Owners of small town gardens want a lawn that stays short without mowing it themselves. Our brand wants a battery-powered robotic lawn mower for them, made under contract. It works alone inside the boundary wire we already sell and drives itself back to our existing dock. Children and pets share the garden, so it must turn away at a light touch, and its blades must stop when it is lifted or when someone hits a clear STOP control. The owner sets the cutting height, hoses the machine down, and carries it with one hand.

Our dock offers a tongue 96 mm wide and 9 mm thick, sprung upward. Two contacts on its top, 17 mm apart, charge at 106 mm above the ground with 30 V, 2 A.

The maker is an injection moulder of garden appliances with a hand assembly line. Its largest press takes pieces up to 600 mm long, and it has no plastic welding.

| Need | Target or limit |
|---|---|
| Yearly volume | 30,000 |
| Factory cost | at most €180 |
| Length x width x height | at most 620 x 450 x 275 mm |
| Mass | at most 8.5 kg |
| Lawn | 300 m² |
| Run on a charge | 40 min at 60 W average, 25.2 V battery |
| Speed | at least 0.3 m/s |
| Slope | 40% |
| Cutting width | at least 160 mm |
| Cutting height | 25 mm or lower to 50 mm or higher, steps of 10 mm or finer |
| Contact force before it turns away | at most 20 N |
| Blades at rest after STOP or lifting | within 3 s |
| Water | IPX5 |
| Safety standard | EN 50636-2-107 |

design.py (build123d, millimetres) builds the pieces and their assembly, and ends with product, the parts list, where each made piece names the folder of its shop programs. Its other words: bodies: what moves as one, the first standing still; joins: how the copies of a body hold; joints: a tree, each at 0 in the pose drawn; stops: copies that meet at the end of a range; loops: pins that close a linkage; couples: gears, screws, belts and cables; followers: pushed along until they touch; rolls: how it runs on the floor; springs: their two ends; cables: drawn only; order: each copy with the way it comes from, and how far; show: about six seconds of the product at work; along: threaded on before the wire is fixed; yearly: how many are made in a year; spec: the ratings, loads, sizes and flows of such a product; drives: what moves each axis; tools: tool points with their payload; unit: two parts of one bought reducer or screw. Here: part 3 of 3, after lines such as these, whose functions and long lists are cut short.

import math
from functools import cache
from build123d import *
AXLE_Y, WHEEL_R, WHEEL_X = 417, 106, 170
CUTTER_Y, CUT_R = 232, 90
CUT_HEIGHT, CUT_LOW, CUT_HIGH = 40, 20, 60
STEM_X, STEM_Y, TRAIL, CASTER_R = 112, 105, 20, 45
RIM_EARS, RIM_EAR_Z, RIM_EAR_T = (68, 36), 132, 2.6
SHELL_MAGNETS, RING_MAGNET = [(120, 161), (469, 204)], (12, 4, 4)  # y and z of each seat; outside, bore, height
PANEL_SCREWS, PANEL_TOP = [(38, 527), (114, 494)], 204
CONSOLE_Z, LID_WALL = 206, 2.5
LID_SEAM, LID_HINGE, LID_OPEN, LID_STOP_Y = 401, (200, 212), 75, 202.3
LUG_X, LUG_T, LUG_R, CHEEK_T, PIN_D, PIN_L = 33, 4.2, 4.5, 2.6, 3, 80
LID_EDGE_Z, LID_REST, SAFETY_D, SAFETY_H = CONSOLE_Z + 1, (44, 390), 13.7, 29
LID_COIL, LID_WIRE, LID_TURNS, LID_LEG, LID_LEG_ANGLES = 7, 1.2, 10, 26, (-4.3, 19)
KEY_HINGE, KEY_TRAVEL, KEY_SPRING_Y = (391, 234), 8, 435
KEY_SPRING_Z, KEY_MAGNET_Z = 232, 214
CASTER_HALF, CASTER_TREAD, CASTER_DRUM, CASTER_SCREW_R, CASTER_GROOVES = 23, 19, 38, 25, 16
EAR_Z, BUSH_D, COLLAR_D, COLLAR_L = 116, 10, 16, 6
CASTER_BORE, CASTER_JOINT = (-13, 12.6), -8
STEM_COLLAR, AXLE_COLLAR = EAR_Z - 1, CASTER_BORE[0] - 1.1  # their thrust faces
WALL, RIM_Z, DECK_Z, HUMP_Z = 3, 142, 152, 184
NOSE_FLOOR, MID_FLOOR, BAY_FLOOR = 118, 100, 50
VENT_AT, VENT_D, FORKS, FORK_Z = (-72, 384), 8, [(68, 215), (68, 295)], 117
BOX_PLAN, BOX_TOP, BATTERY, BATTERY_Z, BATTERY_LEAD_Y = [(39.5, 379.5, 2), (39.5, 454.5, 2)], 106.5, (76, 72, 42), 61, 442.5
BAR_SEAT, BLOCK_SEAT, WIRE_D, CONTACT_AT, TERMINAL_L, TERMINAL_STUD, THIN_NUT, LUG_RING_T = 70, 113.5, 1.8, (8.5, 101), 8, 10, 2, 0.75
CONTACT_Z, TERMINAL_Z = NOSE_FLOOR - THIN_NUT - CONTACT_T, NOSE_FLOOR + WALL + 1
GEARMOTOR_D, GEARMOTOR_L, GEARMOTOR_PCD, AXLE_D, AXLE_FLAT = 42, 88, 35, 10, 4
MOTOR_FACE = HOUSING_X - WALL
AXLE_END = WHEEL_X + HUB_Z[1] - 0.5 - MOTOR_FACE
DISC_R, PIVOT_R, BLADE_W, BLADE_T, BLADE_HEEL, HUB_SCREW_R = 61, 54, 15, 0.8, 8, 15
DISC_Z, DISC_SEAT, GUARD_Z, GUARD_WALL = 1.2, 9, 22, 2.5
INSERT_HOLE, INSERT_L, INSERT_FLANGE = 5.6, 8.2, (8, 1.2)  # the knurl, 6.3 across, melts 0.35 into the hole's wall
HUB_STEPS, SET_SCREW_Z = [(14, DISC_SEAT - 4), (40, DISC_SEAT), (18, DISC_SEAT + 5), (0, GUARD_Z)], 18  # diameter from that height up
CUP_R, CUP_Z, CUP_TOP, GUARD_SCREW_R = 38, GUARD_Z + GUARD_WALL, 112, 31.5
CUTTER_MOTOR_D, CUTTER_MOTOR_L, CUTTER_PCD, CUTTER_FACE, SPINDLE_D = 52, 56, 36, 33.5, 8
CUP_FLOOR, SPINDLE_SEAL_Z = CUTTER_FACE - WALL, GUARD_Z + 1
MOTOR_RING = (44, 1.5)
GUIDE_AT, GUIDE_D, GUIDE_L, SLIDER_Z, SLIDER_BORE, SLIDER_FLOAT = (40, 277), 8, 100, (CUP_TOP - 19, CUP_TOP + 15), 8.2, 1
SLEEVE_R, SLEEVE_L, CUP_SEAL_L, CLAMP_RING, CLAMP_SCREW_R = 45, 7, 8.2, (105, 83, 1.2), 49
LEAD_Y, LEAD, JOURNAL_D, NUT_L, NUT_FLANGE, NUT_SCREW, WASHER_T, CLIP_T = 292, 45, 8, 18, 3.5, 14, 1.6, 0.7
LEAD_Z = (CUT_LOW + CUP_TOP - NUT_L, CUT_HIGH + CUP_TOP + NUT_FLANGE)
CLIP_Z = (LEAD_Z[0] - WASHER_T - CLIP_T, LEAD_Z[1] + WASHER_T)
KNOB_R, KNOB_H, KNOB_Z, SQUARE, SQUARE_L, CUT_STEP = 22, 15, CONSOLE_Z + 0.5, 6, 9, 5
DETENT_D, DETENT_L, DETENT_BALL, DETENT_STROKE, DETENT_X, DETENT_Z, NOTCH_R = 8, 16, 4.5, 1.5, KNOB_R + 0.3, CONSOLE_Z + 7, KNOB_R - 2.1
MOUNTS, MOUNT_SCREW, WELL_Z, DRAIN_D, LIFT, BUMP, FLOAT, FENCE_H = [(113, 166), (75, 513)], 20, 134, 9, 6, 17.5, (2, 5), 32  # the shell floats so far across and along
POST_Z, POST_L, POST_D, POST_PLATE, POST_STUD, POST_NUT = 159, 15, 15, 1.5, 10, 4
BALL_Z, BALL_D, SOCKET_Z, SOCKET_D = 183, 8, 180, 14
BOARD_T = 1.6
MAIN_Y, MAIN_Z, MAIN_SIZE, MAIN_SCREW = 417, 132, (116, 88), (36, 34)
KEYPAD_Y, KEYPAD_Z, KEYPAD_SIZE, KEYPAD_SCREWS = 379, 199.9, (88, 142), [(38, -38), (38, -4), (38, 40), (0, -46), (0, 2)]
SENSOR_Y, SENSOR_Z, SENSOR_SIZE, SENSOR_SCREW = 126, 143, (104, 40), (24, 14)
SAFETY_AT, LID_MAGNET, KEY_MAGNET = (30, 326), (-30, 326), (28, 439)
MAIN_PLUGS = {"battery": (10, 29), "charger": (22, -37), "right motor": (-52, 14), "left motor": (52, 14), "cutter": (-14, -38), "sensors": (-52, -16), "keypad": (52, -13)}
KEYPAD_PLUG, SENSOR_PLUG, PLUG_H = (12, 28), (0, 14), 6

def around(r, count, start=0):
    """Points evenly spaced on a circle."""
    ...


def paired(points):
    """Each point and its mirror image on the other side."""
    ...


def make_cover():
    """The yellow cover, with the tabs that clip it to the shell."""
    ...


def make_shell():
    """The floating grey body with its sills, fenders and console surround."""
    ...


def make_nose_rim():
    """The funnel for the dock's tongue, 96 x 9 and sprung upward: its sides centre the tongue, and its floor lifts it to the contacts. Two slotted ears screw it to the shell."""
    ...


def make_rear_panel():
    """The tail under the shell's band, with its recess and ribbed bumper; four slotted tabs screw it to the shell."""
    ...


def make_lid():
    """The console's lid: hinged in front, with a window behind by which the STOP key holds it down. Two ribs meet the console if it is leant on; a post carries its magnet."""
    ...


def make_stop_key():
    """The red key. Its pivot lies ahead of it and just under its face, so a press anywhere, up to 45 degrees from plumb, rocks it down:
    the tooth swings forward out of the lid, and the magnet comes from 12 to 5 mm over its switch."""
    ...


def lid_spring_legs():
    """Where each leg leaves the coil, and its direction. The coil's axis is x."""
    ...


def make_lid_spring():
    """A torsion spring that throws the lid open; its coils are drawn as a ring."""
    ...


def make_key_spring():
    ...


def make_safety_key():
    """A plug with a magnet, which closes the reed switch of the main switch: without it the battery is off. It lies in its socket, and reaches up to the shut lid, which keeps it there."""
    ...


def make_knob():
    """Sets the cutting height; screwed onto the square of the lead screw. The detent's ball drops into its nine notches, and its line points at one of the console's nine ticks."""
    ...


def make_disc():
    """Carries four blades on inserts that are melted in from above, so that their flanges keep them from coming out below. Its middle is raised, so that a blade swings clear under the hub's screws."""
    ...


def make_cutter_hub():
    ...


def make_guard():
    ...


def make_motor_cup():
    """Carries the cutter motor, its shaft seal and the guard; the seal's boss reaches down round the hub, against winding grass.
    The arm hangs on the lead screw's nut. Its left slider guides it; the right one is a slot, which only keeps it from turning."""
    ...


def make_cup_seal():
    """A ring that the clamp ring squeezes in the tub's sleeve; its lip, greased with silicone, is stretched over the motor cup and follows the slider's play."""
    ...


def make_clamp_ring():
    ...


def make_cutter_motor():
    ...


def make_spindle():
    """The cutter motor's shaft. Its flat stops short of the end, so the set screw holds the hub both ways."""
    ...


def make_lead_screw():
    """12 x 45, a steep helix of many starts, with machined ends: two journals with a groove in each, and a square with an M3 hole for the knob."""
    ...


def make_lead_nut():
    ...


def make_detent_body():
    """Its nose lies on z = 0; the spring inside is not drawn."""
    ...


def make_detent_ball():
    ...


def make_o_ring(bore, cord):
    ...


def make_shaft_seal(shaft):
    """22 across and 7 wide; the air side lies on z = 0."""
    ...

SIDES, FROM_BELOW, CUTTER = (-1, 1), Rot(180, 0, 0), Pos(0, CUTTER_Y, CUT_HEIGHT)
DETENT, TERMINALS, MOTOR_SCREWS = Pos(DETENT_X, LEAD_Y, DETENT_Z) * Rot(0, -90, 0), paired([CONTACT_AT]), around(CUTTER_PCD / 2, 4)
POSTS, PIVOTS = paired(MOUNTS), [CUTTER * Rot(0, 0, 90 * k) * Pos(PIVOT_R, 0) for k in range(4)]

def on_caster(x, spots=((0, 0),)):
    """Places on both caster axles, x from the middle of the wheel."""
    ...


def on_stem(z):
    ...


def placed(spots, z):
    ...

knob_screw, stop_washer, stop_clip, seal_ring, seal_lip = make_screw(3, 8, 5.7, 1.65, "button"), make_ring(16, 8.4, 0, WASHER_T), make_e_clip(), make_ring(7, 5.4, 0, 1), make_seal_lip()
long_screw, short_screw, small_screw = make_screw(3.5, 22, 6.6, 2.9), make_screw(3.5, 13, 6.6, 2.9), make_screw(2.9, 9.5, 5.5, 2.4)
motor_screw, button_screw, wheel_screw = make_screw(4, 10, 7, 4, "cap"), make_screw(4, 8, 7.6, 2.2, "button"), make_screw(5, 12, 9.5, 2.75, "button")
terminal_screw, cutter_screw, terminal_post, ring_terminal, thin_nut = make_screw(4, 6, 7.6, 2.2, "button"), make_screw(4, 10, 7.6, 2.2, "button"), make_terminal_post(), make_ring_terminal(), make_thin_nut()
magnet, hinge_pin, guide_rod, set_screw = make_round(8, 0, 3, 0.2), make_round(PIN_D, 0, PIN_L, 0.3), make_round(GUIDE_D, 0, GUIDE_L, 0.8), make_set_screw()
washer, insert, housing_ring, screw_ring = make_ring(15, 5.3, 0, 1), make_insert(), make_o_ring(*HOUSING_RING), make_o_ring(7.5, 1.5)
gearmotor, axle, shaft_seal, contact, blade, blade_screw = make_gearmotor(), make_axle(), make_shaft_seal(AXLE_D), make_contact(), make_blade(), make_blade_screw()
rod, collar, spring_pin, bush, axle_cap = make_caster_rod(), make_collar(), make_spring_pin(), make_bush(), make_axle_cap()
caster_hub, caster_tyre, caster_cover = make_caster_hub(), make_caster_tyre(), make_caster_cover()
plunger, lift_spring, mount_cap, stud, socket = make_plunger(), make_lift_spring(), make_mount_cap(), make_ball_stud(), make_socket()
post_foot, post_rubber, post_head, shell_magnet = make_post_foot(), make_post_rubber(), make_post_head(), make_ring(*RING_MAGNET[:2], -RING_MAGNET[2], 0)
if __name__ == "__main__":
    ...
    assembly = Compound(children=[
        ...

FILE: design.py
        *[at * FROM_BELOW * collar for at in on_stem(STEM_COLLAR)],  # Stem collar
        *[at * axle_cap for at in on_stem(RIM_Z + 1.3)],  # Stem cap
        *[at * FROM_BELOW * collar for at in on_caster(AXLE_COLLAR)],  # Axle collar
        *[at * spring_pin for at in on_stem(STEM_COLLAR - COLLAR_L / 2) + on_caster(AXLE_COLLAR - COLLAR_L / 2)],  # Collar pin
        *[at * axle_cap for at in on_caster(CASTER_BORE[1] + 1.3)],  # Axle cap
        *[at * caster_hub for at in on_caster(0)],  # Caster hub
        *[at * FROM_BELOW * bush for at in on_caster(CASTER_BORE[0])],  # Inner bush
        *[at * bush for at in on_caster(CASTER_BORE[1])],  # Outer bush
        *[at * caster_tyre for at in on_caster(0)],  # Caster tyre
        *[at * caster_cover for at in on_caster(0)],  # Caster cover
        *[at * small_screw for at in on_caster(CASTER_JOINT + 2.5, around(CASTER_SCREW_R, 3))],  # Caster screw

        Pos(0, CUTTER_Y, MID_FLOOR + WALL) * make_cup_seal(),  # Cup seal-1
        Pos(0, CUTTER_Y, MID_FLOOR + WALL + SLEEVE_L) * make_clamp_ring(),  # Clamp ring-1
        *[Pos(0, CUTTER_Y) * at * small_screw for at in placed(around(CLAMP_SCREW_R, 6), MID_FLOOR + WALL + SLEEVE_L + CLAMP_RING[2])],  # Clamp screw
        *[at * guide_rod for at in placed(paired([GUIDE_AT]), MID_FLOOR + WALL)],  # Guide rod
        Pos(0, LEAD_Y) * make_lead_screw(),  # Lead screw-1
        *[Pos(0, LEAD_Y, z) * stop_washer for z in (LEAD_Z[0] - WASHER_T, LEAD_Z[1])],  # Stop washer
        *[Pos(0, LEAD_Y, z) * stop_clip for z in CLIP_Z],  # Stop clip
        Pos(0, LEAD_Y, CUT_HEIGHT + CUP_TOP) * make_lead_nut(),  # Lead nut-1
        *[at * small_screw for at in placed(paired([(NUT_SCREW, LEAD_Y)]), CUT_HEIGHT + CUP_TOP + NUT_FLANGE)],  # Nut screw
        Pos(0, LEAD_Y, CONSOLE_Z - 1.25) * screw_ring,  # Knob O-ring-1
        Pos(0, LEAD_Y, KNOB_Z) * make_knob(),  # Height knob-1
        Pos(0, LEAD_Y, KNOB_Z + SQUARE_L + 3) * knob_screw,  # Knob screw-1
        DETENT * make_detent_body(),  # Detent body-1
        DETENT * make_detent_ball(),  # Detent ball-1
        CUTTER * make_motor_cup(),  # Motor cup-1
        CUTTER * Pos(0, 0, CUTTER_FACE - 0.6) * make_o_ring(*MOTOR_RING),  # Motor O-ring-1
        CUTTER * Pos(0, 0, CUTTER_FACE) * make_cutter_motor(),  # Cutter motor-1
        CUTTER * make_spindle(),  # Cutter motor shaft-1
        *[CUTTER * at * FROM_BELOW * cutter_screw for at in placed(MOTOR_SCREWS, CUP_FLOOR - 1)],  # Cutter motor screw

        CUTTER * Pos(0, 0, SPINDLE_SEAL_Z) * make_shaft_seal(SPINDLE_D),  # Cutter seal-1
        CUTTER * make_guard(),  # Guard-1
        *[CUTTER * at * FROM_BELOW * short_screw for at in placed(around(GUARD_SCREW_R, 4, 45), GUARD_Z)],  # Guard screw
        CUTTER * make_cutter_hub(),  # Cutter hub-1
        CUTTER * Pos(SPINDLE_D / 2 + 4.5, 0, SET_SCREW_Z) * Rot(0, 90, 0) * set_screw,  # Set screw-1
        CUTTER * make_disc(),  # Disc-1
        *[CUTTER * at * FROM_BELOW * button_screw for at in placed(around(HUB_SCREW_R, 4), DISC_SEAT - WALL)],  # Disc screw
        *[at * Pos(0, 0, DISC_Z) * insert for at in PIVOTS],  # Insert
        *[at * blade for at in PIVOTS],  # Blade
        *[at * FROM_BELOW * blade_screw for at in PIVOTS],  # Blade screw

        Location() * make_lid(),  # Lid-1
        Pos(0, *LID_HINGE) * make_lid_spring(),  # Lid spring-1
        Location() * make_stop_key(),  # Stop key-1
        Pos(0, KEY_SPRING_Y, CONSOLE_Z) * make_key_spring(),  # Key spring-1
        *[Pos(-PIN_L / 2, *at) * Rot(0, 90, 0) * hinge_pin for at in (LID_HINGE, KEY_HINGE)],  # Hinge pin
        Pos(*SAFETY_AT, CONSOLE_Z) * make_safety_key(),  # Safety key-1
        *[at * magnet for at in (Pos(*KEY_MAGNET, KEY_MAGNET_Z), Pos(*SAFETY_AT, CONSOLE_Z))],  # Key magnet
        Pos(*LID_MAGNET, LID_EDGE_Z) * magnet,  # Lid magnet-1

        *[at * plunger for at in placed(POSTS, WELL_Z)],  # Plunger
        *[at * lift_spring for at in placed(POSTS, WELL_Z + 2.5)],  # Lift spring
        *[at * Rot(0, 0, turn) * mount_cap for at, turn in zip(placed(POSTS, DECK_Z), (0, 0, 180, 180))],  # Mount cap
        *[at * small_screw for at in placed([(x + side * MOUNT_SCREW, y) for x, y in POSTS for side in SIDES], DECK_Z + 2.5)],  # Mount screw
        *[at * post_foot for at in placed(POSTS, POST_Z)],  # Post foot
        *[at * post_rubber for at in placed(POSTS, POST_Z)],  # Post rubber
        *[at * post_head for at in placed(POSTS, POST_Z)],  # Post head
        *[at * stud for at in placed(POSTS, POST_Z + POST_L)],  # Ball stud
        *[at * socket for at in placed(POSTS, SOCKET_Z)],  # Socket

        Location() * make_shell(),  # Shell-1
        Location() * make_cover(),  # Cover-1
        *[Pos(0, y, z) * shell_magnet for y, z in SHELL_MAGNETS],  # Shell magnet
        *[Pos(0, y, z - RING_MAGNET[2]) * FROM_BELOW * small_screw for y, z in SHELL_MAGNETS],  # Magnet screw
        Location() * make_nose_rim(),  # Nose rim-1
        *[at * FROM_BELOW * short_screw for at in placed(paired([RIM_EARS]), RIM_EAR_Z - RIM_EAR_T)],  # Nose screw
        Location() * make_rear_panel(),  # Rear panel-1
        *[at * FROM_BELOW * short_screw for at in placed(paired(PANEL_SCREWS), PANEL_TOP - 3.05)],  # Panel screw
    ])


def copies(name, count, first=1):
    return [f"{name}-{k}" for k in range(first, first + count)]


def each(k, *names):
    return [f"{name}-{k}" for name in names]


def joined(how, count, *pairs):
    return [[*each(k, *pair), how] for pair in pairs for k in range(1, count + 1)]


def made(material, finish, *names, **words):
    return {name: {"folder": name.lower().replace(" ", "_"), "material": material, "finish": finish, **words} for name in names}


def bought(what, *names, **words):
    return {name: {"bought": what, **words} for name in names}


def tapped(d, pitch, spots, z0, z1):
    return [{"male": False, "d": d, "pitch": pitch, "from": [*at, z0], "to": [*at, z1]} for at in spots]


def stud_thread(d, pitch, z0, z1):
    return [{**thread, "male": True} for thread in tapped(d, pitch, [(0, 0)], z0, z1)]


def put(names, way, travel, **words):
    return {"put": [names] if isinstance(names, str) else names, "from": list(way), "travel": travel, **words}


def group(name, first, *steps):
    return {"group": name, "steps": [{"put": first}, *steps]}


def hinge(name, on, moves, at, axis, **words):
    return {"name": name, "type": "hinge", "on": on, "moves": moves, "at": list(at), "axis": list(axis), **words}


def lead(d, *points, finish="black rubber"):
    """A cable through points of the chassis, or of the body that a point names first."""
    return {"d": d, "finish": finish, "through": [[p[0], p[1:]] if isinstance(p[0], str) else ["chassis", p] for p in map(list, points)]}


def plug(name, away=0):
    x, y = MAIN_PLUGS[name]
    return x, MAIN_Y + y, MAIN_Z - PLUG_H - away if name == "battery" else MAIN_Z + BOARD_T + PLUG_H + away


UP, DOWN, LEFT, RIGHT, FRONT, BACK = (0, 0, 1), (0, 0, -1), (1, 0, 0), (-1, 0, 0), (0, -1, 0), (0, 1, 0)
GREY, YELLOW, DARK, BLACK = "#6b6b6d plastic", "#f7b52c plastic", "#38383a plastic", "#202022 plastic"
HANDS = [(1, "right", -1), (2, "left", 1)]
GEARMOTOR, CUTTER_MOTOR = "brushless planetary gear motor 42 mm, 24 V 20 W, 100:1, with Hall sensors", "brushless motor 52 mm, 24 V 55 W 2850 rpm, with Hall sensors"
LEAD_SCREW, BONDED_SEAL = "high-helix lead screw 12 x 45 with machined ends and flanged nut", "bonded seal M4, 4.5 x 7 x 1, nitrile"
BUFFER, BALL_PLUNGER = "rubber buffer mount 15 x 15 M4, stud 10 mm and tapped hole, chloroprene", "ball plunger M8 x 16, slot, stainless steel, 15 to 30 N"


def drive_steps(k, hand, side):
    out = (side, 0, 0)
    return [group(f"{hand} drive", each(k, "Axle housing"), put(each(k, "Gearmotor", "Gearmotor shaft"), (-side, 0, 0), 80),
                  *(put(each(n, "Bonded seal ring", "Bonded seal lip"), out, 40) for n in range(4 * k - 3, 4 * k + 1)), put(copies("Gearmotor screw", 4, 4 * k - 3), out, 40),
                  put(each(k, "Shaft seal"), out, 40), put(each(k, "Housing O-ring"), (-side, 0, 0), 90)),
            put(f"@{hand} drive", out, 110), put(copies("Housing screw", 4, 4 * k - 3), out, 50)]


def caster_steps(k, hand, side):
    return [group(f"{hand} hub", each(k, "Caster hub"), put(each(k, "Inner bush"), RIGHT, 25), put(each(k, "Outer bush"), LEFT, 25)),
            group(f"{hand} caster", each(k, "Caster rod"), put(each(k, "Stem collar"), UP, 50), put(each(k, "Collar pin"), LEFT, 25), put(each(k, "Axle collar"), LEFT, 50), put(each(k + 2, "Collar pin"), BACK, 25),
                  put(f"@{hand} hub", LEFT, 60), put(each(k, "Axle cap"), LEFT, 20),
                  put(each(k, "Caster tyre"), LEFT, 50), put(each(k, "Caster cover"), LEFT, 40), put(copies("Caster screw", 3, 3 * k - 2), LEFT, 45)),
            put(f"@{hand} caster", DOWN, 110), put(each(k, "Stem cap"), UP, 20)]


def wheel_steps(k, hand, side):
    out = (side, 0, 0)
    return [group(f"{hand} wheel", each(k, "Wheel"), {"put": each(k, "Tyre"), "in_place": "poured"}, put(each(k, "Wheel hub"), (-side, 0, 0), 30)), put(f"@{hand} wheel", out, 40),
            put(each(k, "Wheel washer"), out, 20), put(each(k, "Wheel screw"), out, 25), put(each(k, "Wheel cap"), out, 45)]


product = {
    "name": "Stig 300 robotic lawn mower",
    "yearly": 30000,
    "pieces": {
        **made("PP", GREY, "Shell", "Rear panel"),
        **made("PP", "#555557 plastic", "Nose rim"),
        **made("PP", YELLOW, "Cover"),
        **made("ASA", YELLOW, "Wheel cap"),
        **made("ASA", "#4a4a4a plastic", "Lid"),
        **made("ASA", "#d0303c plastic", "Stop key", "Safety key"),
        **made("acetal (POM)", DARK, "Height knob"),
        **made("PP-GF30", DARK, "Deck", threads=[{"male": False, "d": DETENT_D, "pitch": 1.25, "from": [DETENT_X + 11.5, LEAD_Y, DETENT_Z], "to": [DETENT_X + 0.5, LEAD_Y, DETENT_Z]}]),
        **made("PP-GF30", DARK, "Tub", "Hatch", "Rear bar", "Guard", "Wheel", "Caster hub", "Caster cover", "Mount cap"),
        **made("PA6-GF30", DARK, "Axle housing", "Motor cup", "Disc", "Charging block"),
        **made("acetal (POM)", "white plastic", "Plunger", threads=tapped(4, 0.7, [(0, 0)], POST_Z - WELL_Z, POST_Z - WELL_Z - POST_STUD - 1)),
        **made("TPE", "#2c2c2e plastic", "Tyre", "Caster tyre"),
        **made("rubber EPDM", "black rubber", "Cup seal", "Socket"),
        **made("silicone", "#b4b4b6 plastic", "Keypad"),
        **made("foam", BLACK, "Rim seal", "Hatch seal", "Battery pad"),
        **made("galvanised steel DX51D", "zinc steel", "Clamp ring"),
        **made("sintered steel", "blackened steel", "Wheel hub"),
        **made("aluminium 6061-T6", "aluminium", "Cutter hub"),
        **made("steel C45", "steel", "Blade"),
        **made("bolt steel 23MnB4", "zinc steel", "Blade screw"),
        **made("stainless steel 304", "stainless steel", "Caster rod", "Key spring", "Lift spring"),
        **made("stainless spring steel 301", "stainless steel", "Lid spring"),
        **made("stainless steel 303", "stainless steel", "Stem collar", "Axle collar", folder="collar"),
        **made("phosphor bronze", "gold", "Contact", flexible=True),
        **made("FR4", "green plastic", "Main board", "Keypad board", "Sensor board"),
        **bought(GEARMOTOR, "Gearmotor", material="steel", finish="steel", grams=520, threads=tapped(4, 0.7, around(GEARMOTOR_PCD / 2, 4), 0, -9)),
        **bought(GEARMOTOR, "Gearmotor shaft", material="steel", finish="steel", grams=30, threads=tapped(5, 0.8, [(0, 0)], AXLE_END, AXLE_END - 12)),
        **bought(CUTTER_MOTOR, "Cutter motor", material="steel", finish="blackened steel", grams=450, threads=tapped(4, 0.7, around(CUTTER_PCD / 2, 4), 0, 7)),
        **bought(CUTTER_MOTOR, "Cutter motor shaft", material="steel", finish="steel", grams=27),
        **bought(LEAD_SCREW, "Lead screw", material="stainless steel 304", finish="stainless steel", grams=62, threads=tapped(3, 0.5, [(0, 0)], KNOB_Z + SQUARE_L, KNOB_Z + SQUARE_L - 7)),
        **bought(LEAD_SCREW, "Lead nut", material="acetal (POM)", finish=BLACK, grams=6),
        **bought("lithium-ion battery pack 25.2 V 2 Ah, seven 18650 cells with protection board, thermistor and socket", "Battery", material="PVC", finish="#2a62b8 plastic", grams=400),
        **bought("rotary shaft seal 10 x 22 x 7, type A, nbr", "Shaft seal", material="rubber NBR", finish="black rubber", grams=4.6),
        **bought("rotary shaft seal 8 x 22 x 7, type A, nbr", "Cutter seal", material="rubber NBR", finish="black rubber", grams=5.1),
        **bought(BUFFER, "Post foot", material="zinc steel", finish="zinc steel", grams=2.9, threads=stud_thread(4, 0.7, 0, -POST_STUD)),
        **bought(BUFFER, "Post rubber", material="rubber CR", finish="black rubber", grams=2.3, flexible=True),
        **bought(BUFFER, "Post head", material="zinc steel", finish="zinc steel", grams=2.4, threads=tapped(4, 0.7, [(0, 0)], POST_L, POST_L - POST_NUT)),
        **bought("ball stud, 8 mm ball, M4, stainless steel", "Ball stud", material="stainless steel 304", finish="stainless steel", grams=3.5, threads=stud_thread(4, 0.7, 0, -3.5)),
        **bought(BALL_PLUNGER, "Detent body", material="stainless steel 303", finish="stainless steel", grams=4.8, threads=stud_thread(DETENT_D, 1.25, -DETENT_L, 0)),
        **bought(BALL_PLUNGER, "Detent ball", material="hardened steel", finish="stainless steel", grams=0.37),
        **bought("male-female hexagon standoff M4 x 8 + 10, 7 across flats, nickel-plated brass", "Terminal post", material="brass", finish="nickel", grams=3.2,
                 threads=stud_thread(4, 0.7, 0, -TERMINAL_STUD) + tapped(4, 0.7, [(0, 0)], TERMINAL_L, 1.5)),
        **bought("crimp ring terminal M4, bare, 0.5-1.5 mm2", "Ring terminal", material="copper, tinned", finish="tin", grams=0.56),
        **bought("slotted spring pin ISO 8752 2.5 x 16, stainless steel", "Collar pin", material="stainless spring steel 301", finish="stainless steel", grams=0.37, flexible=True),
        **bought("neodymium ring magnet 12 x 4 x 4, epoxy coated", "Shell magnet", material="neodymium", finish="blackened steel", grams=3),
        **bought("flanged plain bush 8 x 10 x 10, flange 15, plastic", "Upper bush", "Lower bush", "Inner bush", "Outer bush", material="filled pa6 with solid lubricant", finish="dark grey plastic", grams=0.55),
        **bought("push-on axle cap 8 mm, domed, steel", "Stem cap", "Axle cap", material="spring steel", finish="chrome", grams=1.5),
        **bought("snap-in vent plug for an 8 mm hole, 3 mm panel, with PTFE membrane, IP67", "Vent", material="TPE", finish=BLACK, grams=0.5),
        **bought(BONDED_SEAL, "Bonded seal ring", material="zinc steel", finish="zinc steel", grams=0.12),
        **bought(BONDED_SEAL, "Bonded seal lip", material="rubber NBR", finish="black rubber", grams=0.01),
        **bought("flanged heat-set insert M4, 6.3 x 8.2, knurled brass, for a 5.6 hole", "Insert", material="brass", finish="brass", grams=1.5, threads=tapped(4, 0.7, [(0, 0)], INSERT_FLANGE[1], INSERT_L)),
        **bought("knurled hinge pin 3 x 80, stainless steel", "Hinge pin", material="stainless steel 304", finish="stainless steel", grams=4.5),
        **bought("large or penny washer ISO7093 M5, 15 x 1, zinc steel", "Wheel washer", material="zinc steel", finish="zinc steel", grams=1.2),
        **bought("TAPPING 3.5x22", "Rim screw", "Housing screw"),
        **bought("TAPPING 3.5x13", "Hatch screw", "Bar screw", "Block screw", "Guard screw", "Nose screw", "Panel screw"),
        **bought("TAPPING 2.9x9.5", "Main board screw", "Keypad screw", "Sensor board screw", "Caster screw", "Clamp screw", "Nut screw", "Mount screw", "Magnet screw"),
        **bought("ISO4035 M4", "Contact nut", material="brass", finish="nickel"),
        **bought("ISO7380 M3x8", "Knob screw"),
        **bought("ISO4762 M4x10", "Gearmotor screw"),
        **bought("ISO7380 M4x6", "Terminal screw"),
        **bought("ISO7380 M4x8", "Disc screw"),
        **bought("ISO7380 M4x10", "Cutter motor screw"),
        **bought("ISO7380 M5x12", "Wheel screw"),
        **bought("ISO4026 M4x5", "Set screw"),
        **bought("ISO7089 M8", "Stop washer"),
        **bought("DIN6799 6", "Stop clip"),
        **bought("ISO2338 8x100", "Guide rod"),
        **bought("MAGNET 8x3", "Key magnet", "Lid magnet"),
        **bought("ORING 47x1.5", "Housing O-ring"),
        **bought("ORING 44x1.5", "Motor O-ring"),
        **bought("ORING 7.5x1.5", "Knob O-ring"),
    },
    "bodies": {
        "chassis": ["Tub-1"],
        **{f"{hand} wheel": each(k, "Gearmotor shaft", "Wheel hub", "Wheel", "Tyre", "Wheel washer", "Wheel screw", "Wheel cap") for k, hand, _ in HANDS},
        **{f"{hand} caster": each(k, "Caster rod", "Stem collar", "Stem cap", "Axle collar", "Axle cap", "Collar pin") + each(k + 2, "Collar pin") for k, hand, _ in HANDS},
        **{f"{hand} caster wheel": each(k, "Caster hub", "Inner bush", "Outer bush", "Caster tyre", "Caster cover") + copies("Caster screw", 3, 3 * k - 2) for k, hand, _ in HANDS},
        "knob": each(1, "Lead screw", "Height knob", "Knob screw") + copies("Stop washer", 2) + copies("Stop clip", 2),
        "carrier": each(1, "Motor cup", "Motor O-ring", "Cutter motor", "Cutter seal", "Guard", "Lead nut") + copies("Nut screw", 2) + copies("Cutter motor screw", 4) + copies("Guard screw", 4)
                   + copies("Bonded seal ring", 4, 9) + copies("Bonded seal lip", 4, 9),
        "detent": ["Detent ball-1"],
        "disc": each(1, "Cutter motor shaft", "Cutter hub", "Set screw", "Disc") + copies("Disc screw", 4) + copies("Insert", 4) + copies("Blade screw", 4),
        **{f"blade {k}": each(k, "Blade") for k in range(1, 5)},
        "lid": ["Lid-1", "Lid magnet-1"],
        "stop key": ["Stop key-1", "Key magnet-1"],
        "plungers": copies("Plunger", 4) + copies("Post foot", 4) + copies("Post rubber", 4),
        **{f"stud {k}": each(k, "Post head", "Ball stud") for k in range(1, 5)},
        "shell": each(1, "Shell", "Cover", "Nose rim", "Rear panel") + copies("Socket", 4) + copies("Nose screw", 2) + copies("Panel screw", 4) + copies("Shell magnet", 2) + copies("Magnet screw", 2),
    },
    "joins": [
        *joined("press", 2, ("Shaft seal", "Axle housing"), ("Stem cap", "Caster rod"), ("Axle cap", "Caster rod"), ("Inner bush", "Caster hub"), ("Outer bush", "Caster hub")),
        *joined("overmould", 2, ("Tyre", "Wheel")), *joined("snap", 2, ("Wheel cap", "Wheel")),
        *([f"Collar pin-{k + first}", name, "press"] for k in (1, 2) for first, collar in ((0, "Stem collar"), (2, "Axle collar")) for name in each(k, collar, "Caster rod")), ["Cutter seal-1", "Motor cup-1", "press"],
        ["Hatch seal-1", "Hatch-1", "press"],
        *([name, "Tub-1", "press"] for name in copies("Upper bush", 2) + copies("Lower bush", 2) + copies("Guide rod", 2)),
        *([name, "Deck-1", "press"] for name in copies("Hinge pin", 2)), *([name, "Shell-1", "press"] for name in copies("Socket", 4)),
        *([name, "Disc-1", "press"] for name in copies("Insert", 4)),
        ["Key magnet-1", "Stop key-1", "glue"], ["Key magnet-2", "Safety key-1", "glue"], ["Lid magnet-1", "Lid-1", "glue"], ["Battery pad-1", "Battery-1", "glue"],
        ["Cover-1", "Shell-1", "snap"], ["Vent-1", "Deck-1", "snap"], ["Safety key-1", "Deck-1", "rests"],
    ],
    "joints": [
        *(hinge(f"{hand} wheel", "chassis", f"{hand} wheel", (side * WHEEL_X, AXLE_Y, WHEEL_R), LEFT) for _, hand, side in HANDS),
        *(hinge(f"{hand} swivel", "chassis", f"{hand} caster", (side * STEM_X, STEM_Y, EAR_Z + 5), UP) for _, hand, side in HANDS),
        *(hinge(f"{hand} caster wheel", f"{hand} caster", f"{hand} caster wheel", (side * STEM_X, STEM_Y + TRAIL, CASTER_R), LEFT) for _, hand, side in HANDS),
        hinge("knob", "chassis", "knob", (0, LEAD_Y, CONSOLE_Z - 5), UP, range=[(z - CUT_HEIGHT) * 360 / LEAD for z in (CUT_LOW, CUT_HIGH)], holds_by=["Detent ball-1", "Height knob-1"]),
        {"name": "detent", "type": "slide", "on": "chassis", "moves": "detent", "at": list(DETENT.position), "axis": list(LEFT), "range": [0, DETENT_STROKE]},
        {"name": "height", "type": "slide", "on": "chassis", "moves": "carrier", "at": [*GUIDE_AT, CUT_HEIGHT + CUP_TOP], "axis": list(UP), "range": [CUT_LOW - CUT_HEIGHT, CUT_HIGH - CUT_HEIGHT]},
        hinge("disc", "carrier", "disc", (0, CUTTER_Y, CUT_HEIGHT + CUTTER_FACE), UP),
        *(hinge(f"blade {k}", "disc", f"blade {k}", at.position, UP) for k, at in enumerate(PIVOTS, 1)),
        hinge("stop", "chassis", "stop key", (LUG_X, *KEY_HINGE), RIGHT, range=[0, KEY_TRAVEL]),
        hinge("lid", "chassis", "lid", (LUG_X, *LID_HINGE), LEFT, range=[0, LID_OPEN], after={"stop": KEY_TRAVEL}, holds_by=["Lid-1", "Stop key-1"]),
        {"name": "lift", "type": "slide", "on": "chassis", "moves": "plungers", "at": [*POSTS[0], DECK_Z], "axis": list(UP), "range": [0, LIFT]},
        *(hinge(f"post {k}" if k > 1 else "bump", "plungers", f"stud {k}", (*at, POST_Z + POST_L / 2), LEFT, range=[-BUMP, BUMP], flexes=f"Post rubber-{k}") for k, at in enumerate(POSTS, 1)),
        hinge("socket", "stud 1", "shell", (*POSTS[0], BALL_Z), LEFT, range=[-BUMP, BUMP]),
    ],
    "loops": [{"between": [f"stud {k}", "shell"], "at": [*at, BALL_Z], "axis": list(LEFT), "type": "ball"} for k, at in enumerate(POSTS[1:], 2)],
    "stops": [
        *({"joint": "height", "at": z - CUT_HEIGHT, "between": ["Lead nut-1", f"Stop washer-{k}"]} for k, z in enumerate((CUT_LOW, CUT_HIGH), 1)),
        {"joint": "bump", "at": -BUMP, "between": ["Shell-1", "Mount cap-1"]}, {"joint": "bump", "at": BUMP, "between": ["Shell-1", "Mount cap-3"]},
        {"joint": "lift", "at": 0, "between": ["Plunger-1", "Deck-1"]}, {"joint": "lift", "at": LIFT, "between": ["Plunger-1", "Mount cap-1"]},
        {"joint": "stop", "at": 0, "between": ["Stop key-1", "Deck-1"]}, {"joint": "stop", "at": KEY_TRAVEL, "between": ["Stop key-1", "Deck-1"]},
        {"joint": "lid", "at": LID_OPEN, "between": ["Lid-1", "Deck-1"]},
    ],
    "couples": [{"follows": "height", "drive": "knob", "ratio": LEAD / 360, "between": ["Lead nut-1", "Lead screw-1"], "unit": True}],
    "followers": [{"joint": "detent", "between": ["Detent ball-1", "Height knob-1"], "toward": -1}],
    "drives": [
        *({"joint": f"{hand} wheel", "by": each(k, "Gearmotor", "Gearmotor shaft"), "rated": 2.5, "peak": 5, "speed": 198} for k, hand, _ in HANDS),
        {"joint": "disc", "by": ["Cutter motor-1", "Cutter motor shaft-1"], "rated": 0.18, "peak": 0.35, "speed": 2850 * 6},
    ],
    "tools": [{"on": "Disc-1", "at": [0, CUTTER_Y, CUT_HEIGHT], "payload_kg": 0}],
    "rolls": {"along": list(FRONT), "wheels": [[f"{hand} {name}", f"{tread}-{k}"] for name, tread in (("wheel", "Tyre"), ("caster wheel", "Caster tyre")) for k, hand, _ in HANDS]},
    "springs": [
        *({"copy": f"Lift spring-{k}", "from": ["plungers", [*at, WELL_Z + 2.5]], "to": ["chassis", [*at, DECK_Z]]} for k, at in enumerate(POSTS, 1)),
        {"copy": "Key spring-1", "from": ["chassis", [0, KEY_SPRING_Y, CONSOLE_Z]], "to": ["stop key", [0, KEY_SPRING_Y, KEY_SPRING_Z]]},
        {"copy": "Lid spring-1", **{end: [body, list(Vector(0, *LID_HINGE) + root + way * LID_LEG)] for end, body, (root, way) in zip(("from", "to"), ("chassis", "lid"), lid_spring_legs())}},
    ],
    # Rails: VBAT 25.2 V (29.4 charged), 9 A peak, from the battery through F1 (10 A) and the main switch Q1, which the safety key's reed switch closes: without the key nothing draws current.
    # The dock's 30 V, 2 A comes through the contacts, F2, the charge switch Q2 and D1. The controller closes Q2 only between 0 and 45 C, and opens it at 29.4 V; the pack's own protection stands behind it.
    # +5V, 0.5 A, from U1 (TPS5430; fed by VBAT or the dock) for the motors' Hall sensors; +3V3, 0.2 A, from U2 for the controller U3, the other two boards, the inertial sensor and the Bluetooth module.
    # Right and left gearmotor (1 A, limited to 2 A) and cutter motor (2.6 A, limited to 5 A): a DRV8316 each, which limits the current itself, and a shunt that tells it to the controller, which commutates from the Hall sensors.
    # Each motor has one cable of three phases and five Hall wires. STOP key and lid: Hall switches on the keypad board. Either one, by a gate and each bridge's buffer, takes the drive off all three motors
    # whatever the controller does. The wheels' windings stay shorted, which holds the mower on a slope; a MOSFET puts a resistor across the cutter's, which brakes the disc.
    # A second gate turns the cutter's bridge off three seconds later.
    # Five buttons, the lamp and the reed switch: the keypad's cable. Boundary coils: sensor board and its cable.
    # Shell: a three-axis Hall sensor reads each of its two magnets, from the sensor board at the nose and the keypad board at the tail. A shift of 1.5 mm (14 N) is a collision,
    # a rise of 2 mm at either end a lift, and without the field of both nothing runs. A lift by the chassis or its rear bar unloads the wheels: their currents fall while the inertial sensor pitches.
    # The leads of battery, gearmotors and keypad are long enough to draw each out before it is unplugged; all others stay in the tub.
    "cables": [
        lead(4, (0, BATTERY_LEAD_Y, BATTERY_Z + BATTERY[2] + 1), (0, BATTERY_LEAD_Y, 111), (-8, 435, 121), (-20, 418, 120), (-8, 401, 120), (14, 404, 119), (21, 422, 115), (15, 439, 113), plug("battery", 7), plug("battery")),
        *(lead(4, (side * (MOTOR_FACE - GEARMOTOR_L + 2), AXLE_Y, WHEEL_R), (side * 50, AXLE_Y + 3, WHEEL_R + 1), (side * 49, 440, 115), (side * 52, 463, 125), (side * 52, 466, 142), (side * 52, 454, 158), (side * 52, 437, 158),
               plug(f"{hand} motor", 9), plug(f"{hand} motor")) for _, hand, side in HANDS),
        lead(4, ("carrier", -14, 244, CUT_HEIGHT + CUTTER_FACE + CUTTER_MOTOR_L - 3), ("carrier", -14, 244, 152), ("carrier", -18, 258, 171), (-23, 286, 192), (-23, 312, 187), (-18, 338, 172), (-14, 366, 166), plug("cutter", 12), plug("cutter")),
        *(lead(WIRE_D, *((side * CONTACT_AT[0], CONTACT_AT[1] + dy, TERMINAL_Z + TERMINAL_L + 1.65) for dy in (8, 14)), (8 + 4 * side, 130, 129), (13 + 1.5 * side, 150, 128),
               (34 + side, 170, 126), (62 + side, 192, 121), *((x + side, y + dy, FORK_Z) for x, y in FORKS for dy in (-5, 5)), (60 + side, 322, 128), (44 + side, 344, 148),
               (26 + side, 366, 162), Vector(plug("charger", 12)) + (2 * side, 0, 0), Vector(plug("charger")) + (2 * side, 0, 0), finish=colour) for side, colour in zip(SIDES, ("black rubber", "red plastic"))),
        lead(4, (0, SENSOR_Y + SENSOR_PLUG[1] + 6, SENSOR_Z - 3), (-2, 158, 139), (-18, 173, 134), (-46, 181, 127), (-64, 195, 120), *((-x, y + dy, FORK_Z) for x, y in FORKS for dy in (-5, 5)), (-63, 322, 128), (-56, 350, 150),
             (-52, 386, 166), plug("sensors", 12), plug("sensors")),
        lead(4, (KEYPAD_PLUG[0], KEYPAD_Y + KEYPAD_PLUG[1], KEYPAD_Z - PLUG_H), (KEYPAD_PLUG[0], KEYPAD_Y + KEYPAD_PLUG[1], 183), (22, 430, 171), (42, 448, 169), (66, 442, 169), (76, 416, 168), (70, 392, 167), (57, 392, 163),
             plug("keypad", 12), plug("keypad"), finish="grey plastic"),
    ],
    "order": [
        {"put": ["Tub-1"]}, put(copies("Upper bush", 2), UP, 30), put(copies("Lower bush", 2), DOWN, 30),
        *(put(each(k, "Bonded seal ring", "Bonded seal lip"), UP, 40) for k in (13, 14)), put(copies("Terminal post", 2), UP, 50), put(copies("Contact nut", 2), DOWN, 30), put(copies("Contact", 2), DOWN, 30),
        put(copies("Contact nut", 2, 3), DOWN, 30), put("Charging block-1", DOWN, 100), put(copies("Block screw", 2), DOWN, 40), put(copies("Ring terminal", 2), UP, 30), put(copies("Terminal screw", 2), UP, 30),
        put("Rear bar-1", DOWN, 40), put(copies("Bar screw", 2), DOWN, 40),
        *(step for hand in HANDS for step in drive_steps(*hand) + caster_steps(*hand)),
        put("Cup seal-1", UP, 60), put("Clamp ring-1", UP, 60), put(copies("Clamp screw", 6), UP, 60), put(copies("Guide rod", 2), UP, 60),
        group("cutter", ["Motor cup-1"], put("Motor O-ring-1", UP, 120), put(each(1, "Cutter motor", "Cutter motor shaft"), UP, 120), *(put(each(k, "Bonded seal ring", "Bonded seal lip"), DOWN, 30) for k in range(9, 13)),
              put(copies("Cutter motor screw", 4), DOWN, 30), put("Cutter seal-1", DOWN, 40), put("Cutter hub-1", DOWN, 30), put("Set screw-1", LEFT, 50),
              put(each(1, "Lead screw", "Lead nut"), UP, 80), put(copies("Nut screw", 2), UP, 80), put("Stop washer-1", DOWN, 20), put("Stop washer-2", UP, 50), put(copies("Stop clip", 2), RIGHT, 20)), put("@cutter", UP, 170),
        put("Main board-1", UP, 40), put(copies("Main board screw", 4), UP, 30), put("Sensor board-1", UP, 30), put(copies("Sensor board screw", 4), UP, 30),
        group("safety key", ["Safety key-1"], put("Key magnet-2", DOWN, 10)), group("stop key", ["Stop key-1"], put("Key magnet-1", DOWN, 20)), group("lid", ["Lid-1"], put("Lid magnet-1", DOWN, 20)),
        group("deck", ["Deck-1"], put("Vent-1", UP, 30), put("Keypad-1", DOWN, 80), put("Keypad board-1", DOWN, 80), put(copies("Keypad screw", 8), DOWN, 80),
              *(put(copies(name, count), UP, 70) for name, count in (("Plunger", 4), ("Lift spring", 4), ("Mount cap", 4), ("Mount screw", 8))),
              *(put(each(k, "Post foot", "Post rubber", "Post head"), UP, 70) for k in range(1, 5)), put(copies("Ball stud", 4), UP, 40)),
        put("Rim seal-1", UP, 90), put("@deck", UP, 100), put(copies("Rim screw", 12), UP, 90),
        put("Knob O-ring-1", UP, 30), put("Height knob-1", UP, 30), put("Knob screw-1", UP, 30), put(each(1, "Detent body", "Detent ball"), LEFT, 40), put("@safety key", UP, 30),
        put("Key spring-1", UP, 30), put("@stop key", UP, 50), put("Hinge pin-2", LEFT, 120), put("Lid spring-1", UP, 30), put("@lid", UP, 50, path=[[0, 1.55, 0.45], [0, 0, 7.6], [0, -1.55, 3], [0, 0, 40]]), put("Hinge pin-1", LEFT, 120),
        group("battery", ["Battery-1"], put("Battery pad-1", UP, 10)), put("@battery", DOWN, 60), group("hatch", ["Hatch-1"], put("Hatch seal-1", UP, 20)), put("@hatch", DOWN, 20), put(copies("Hatch screw", 4), DOWN, 25),
        put("Guard-1", DOWN, 40), put(copies("Guard screw", 4), DOWN, 40),
        group("disc", ["Disc-1"], put(copies("Insert", 4), UP, 15), put(copies("Blade", 4), DOWN, 10), put(copies("Blade screw", 4), DOWN, 20)), put("@disc", DOWN, 30), put(copies("Disc screw", 4), DOWN, 25),
        *(step for hand in HANDS for step in wheel_steps(*hand)),
        group("shell", ["Shell-1"], put(copies("Socket", 4), DOWN, 160), put(copies("Shell magnet", 2), DOWN, 180), put(copies("Magnet screw", 2), DOWN, 180),
              put("Nose rim-1", DOWN, 110, path=[[0, 15, 0], [0, 15, -110]]), put(copies("Nose screw", 2), DOWN, 110),
              put("Rear panel-1", DOWN, 40), put(copies("Panel screw", 4), DOWN, 160), put("Cover-1", UP, 140)), put("@shell", UP, 220),
    ],
    "show": [
        {"move": {"stop": KEY_TRAVEL}, "seconds": 0.3}, {"move": {"lid": LID_OPEN}, "seconds": 0.7}, {"move": {"knob": -160}, "seconds": 1}, {"move": {"lid": 0}, "seconds": 0.6}, {"move": {"stop": 0}, "seconds": 0.2},
        {"move": {"roll": 600, "disc": 3600}, "seconds": 2.2, "steady": True}, {"move": {"bump": -12}, "seconds": 0.3}, {"move": {"bump": 0, "right swivel": 180, "left swivel": 180}, "seconds": 0.7},
    ],
    "spec": {"size": [405, 545, 245], "grams": 7400, "volts": 25.2, "watts": 60, "ip": 25, "run_hours": 0.67},
}
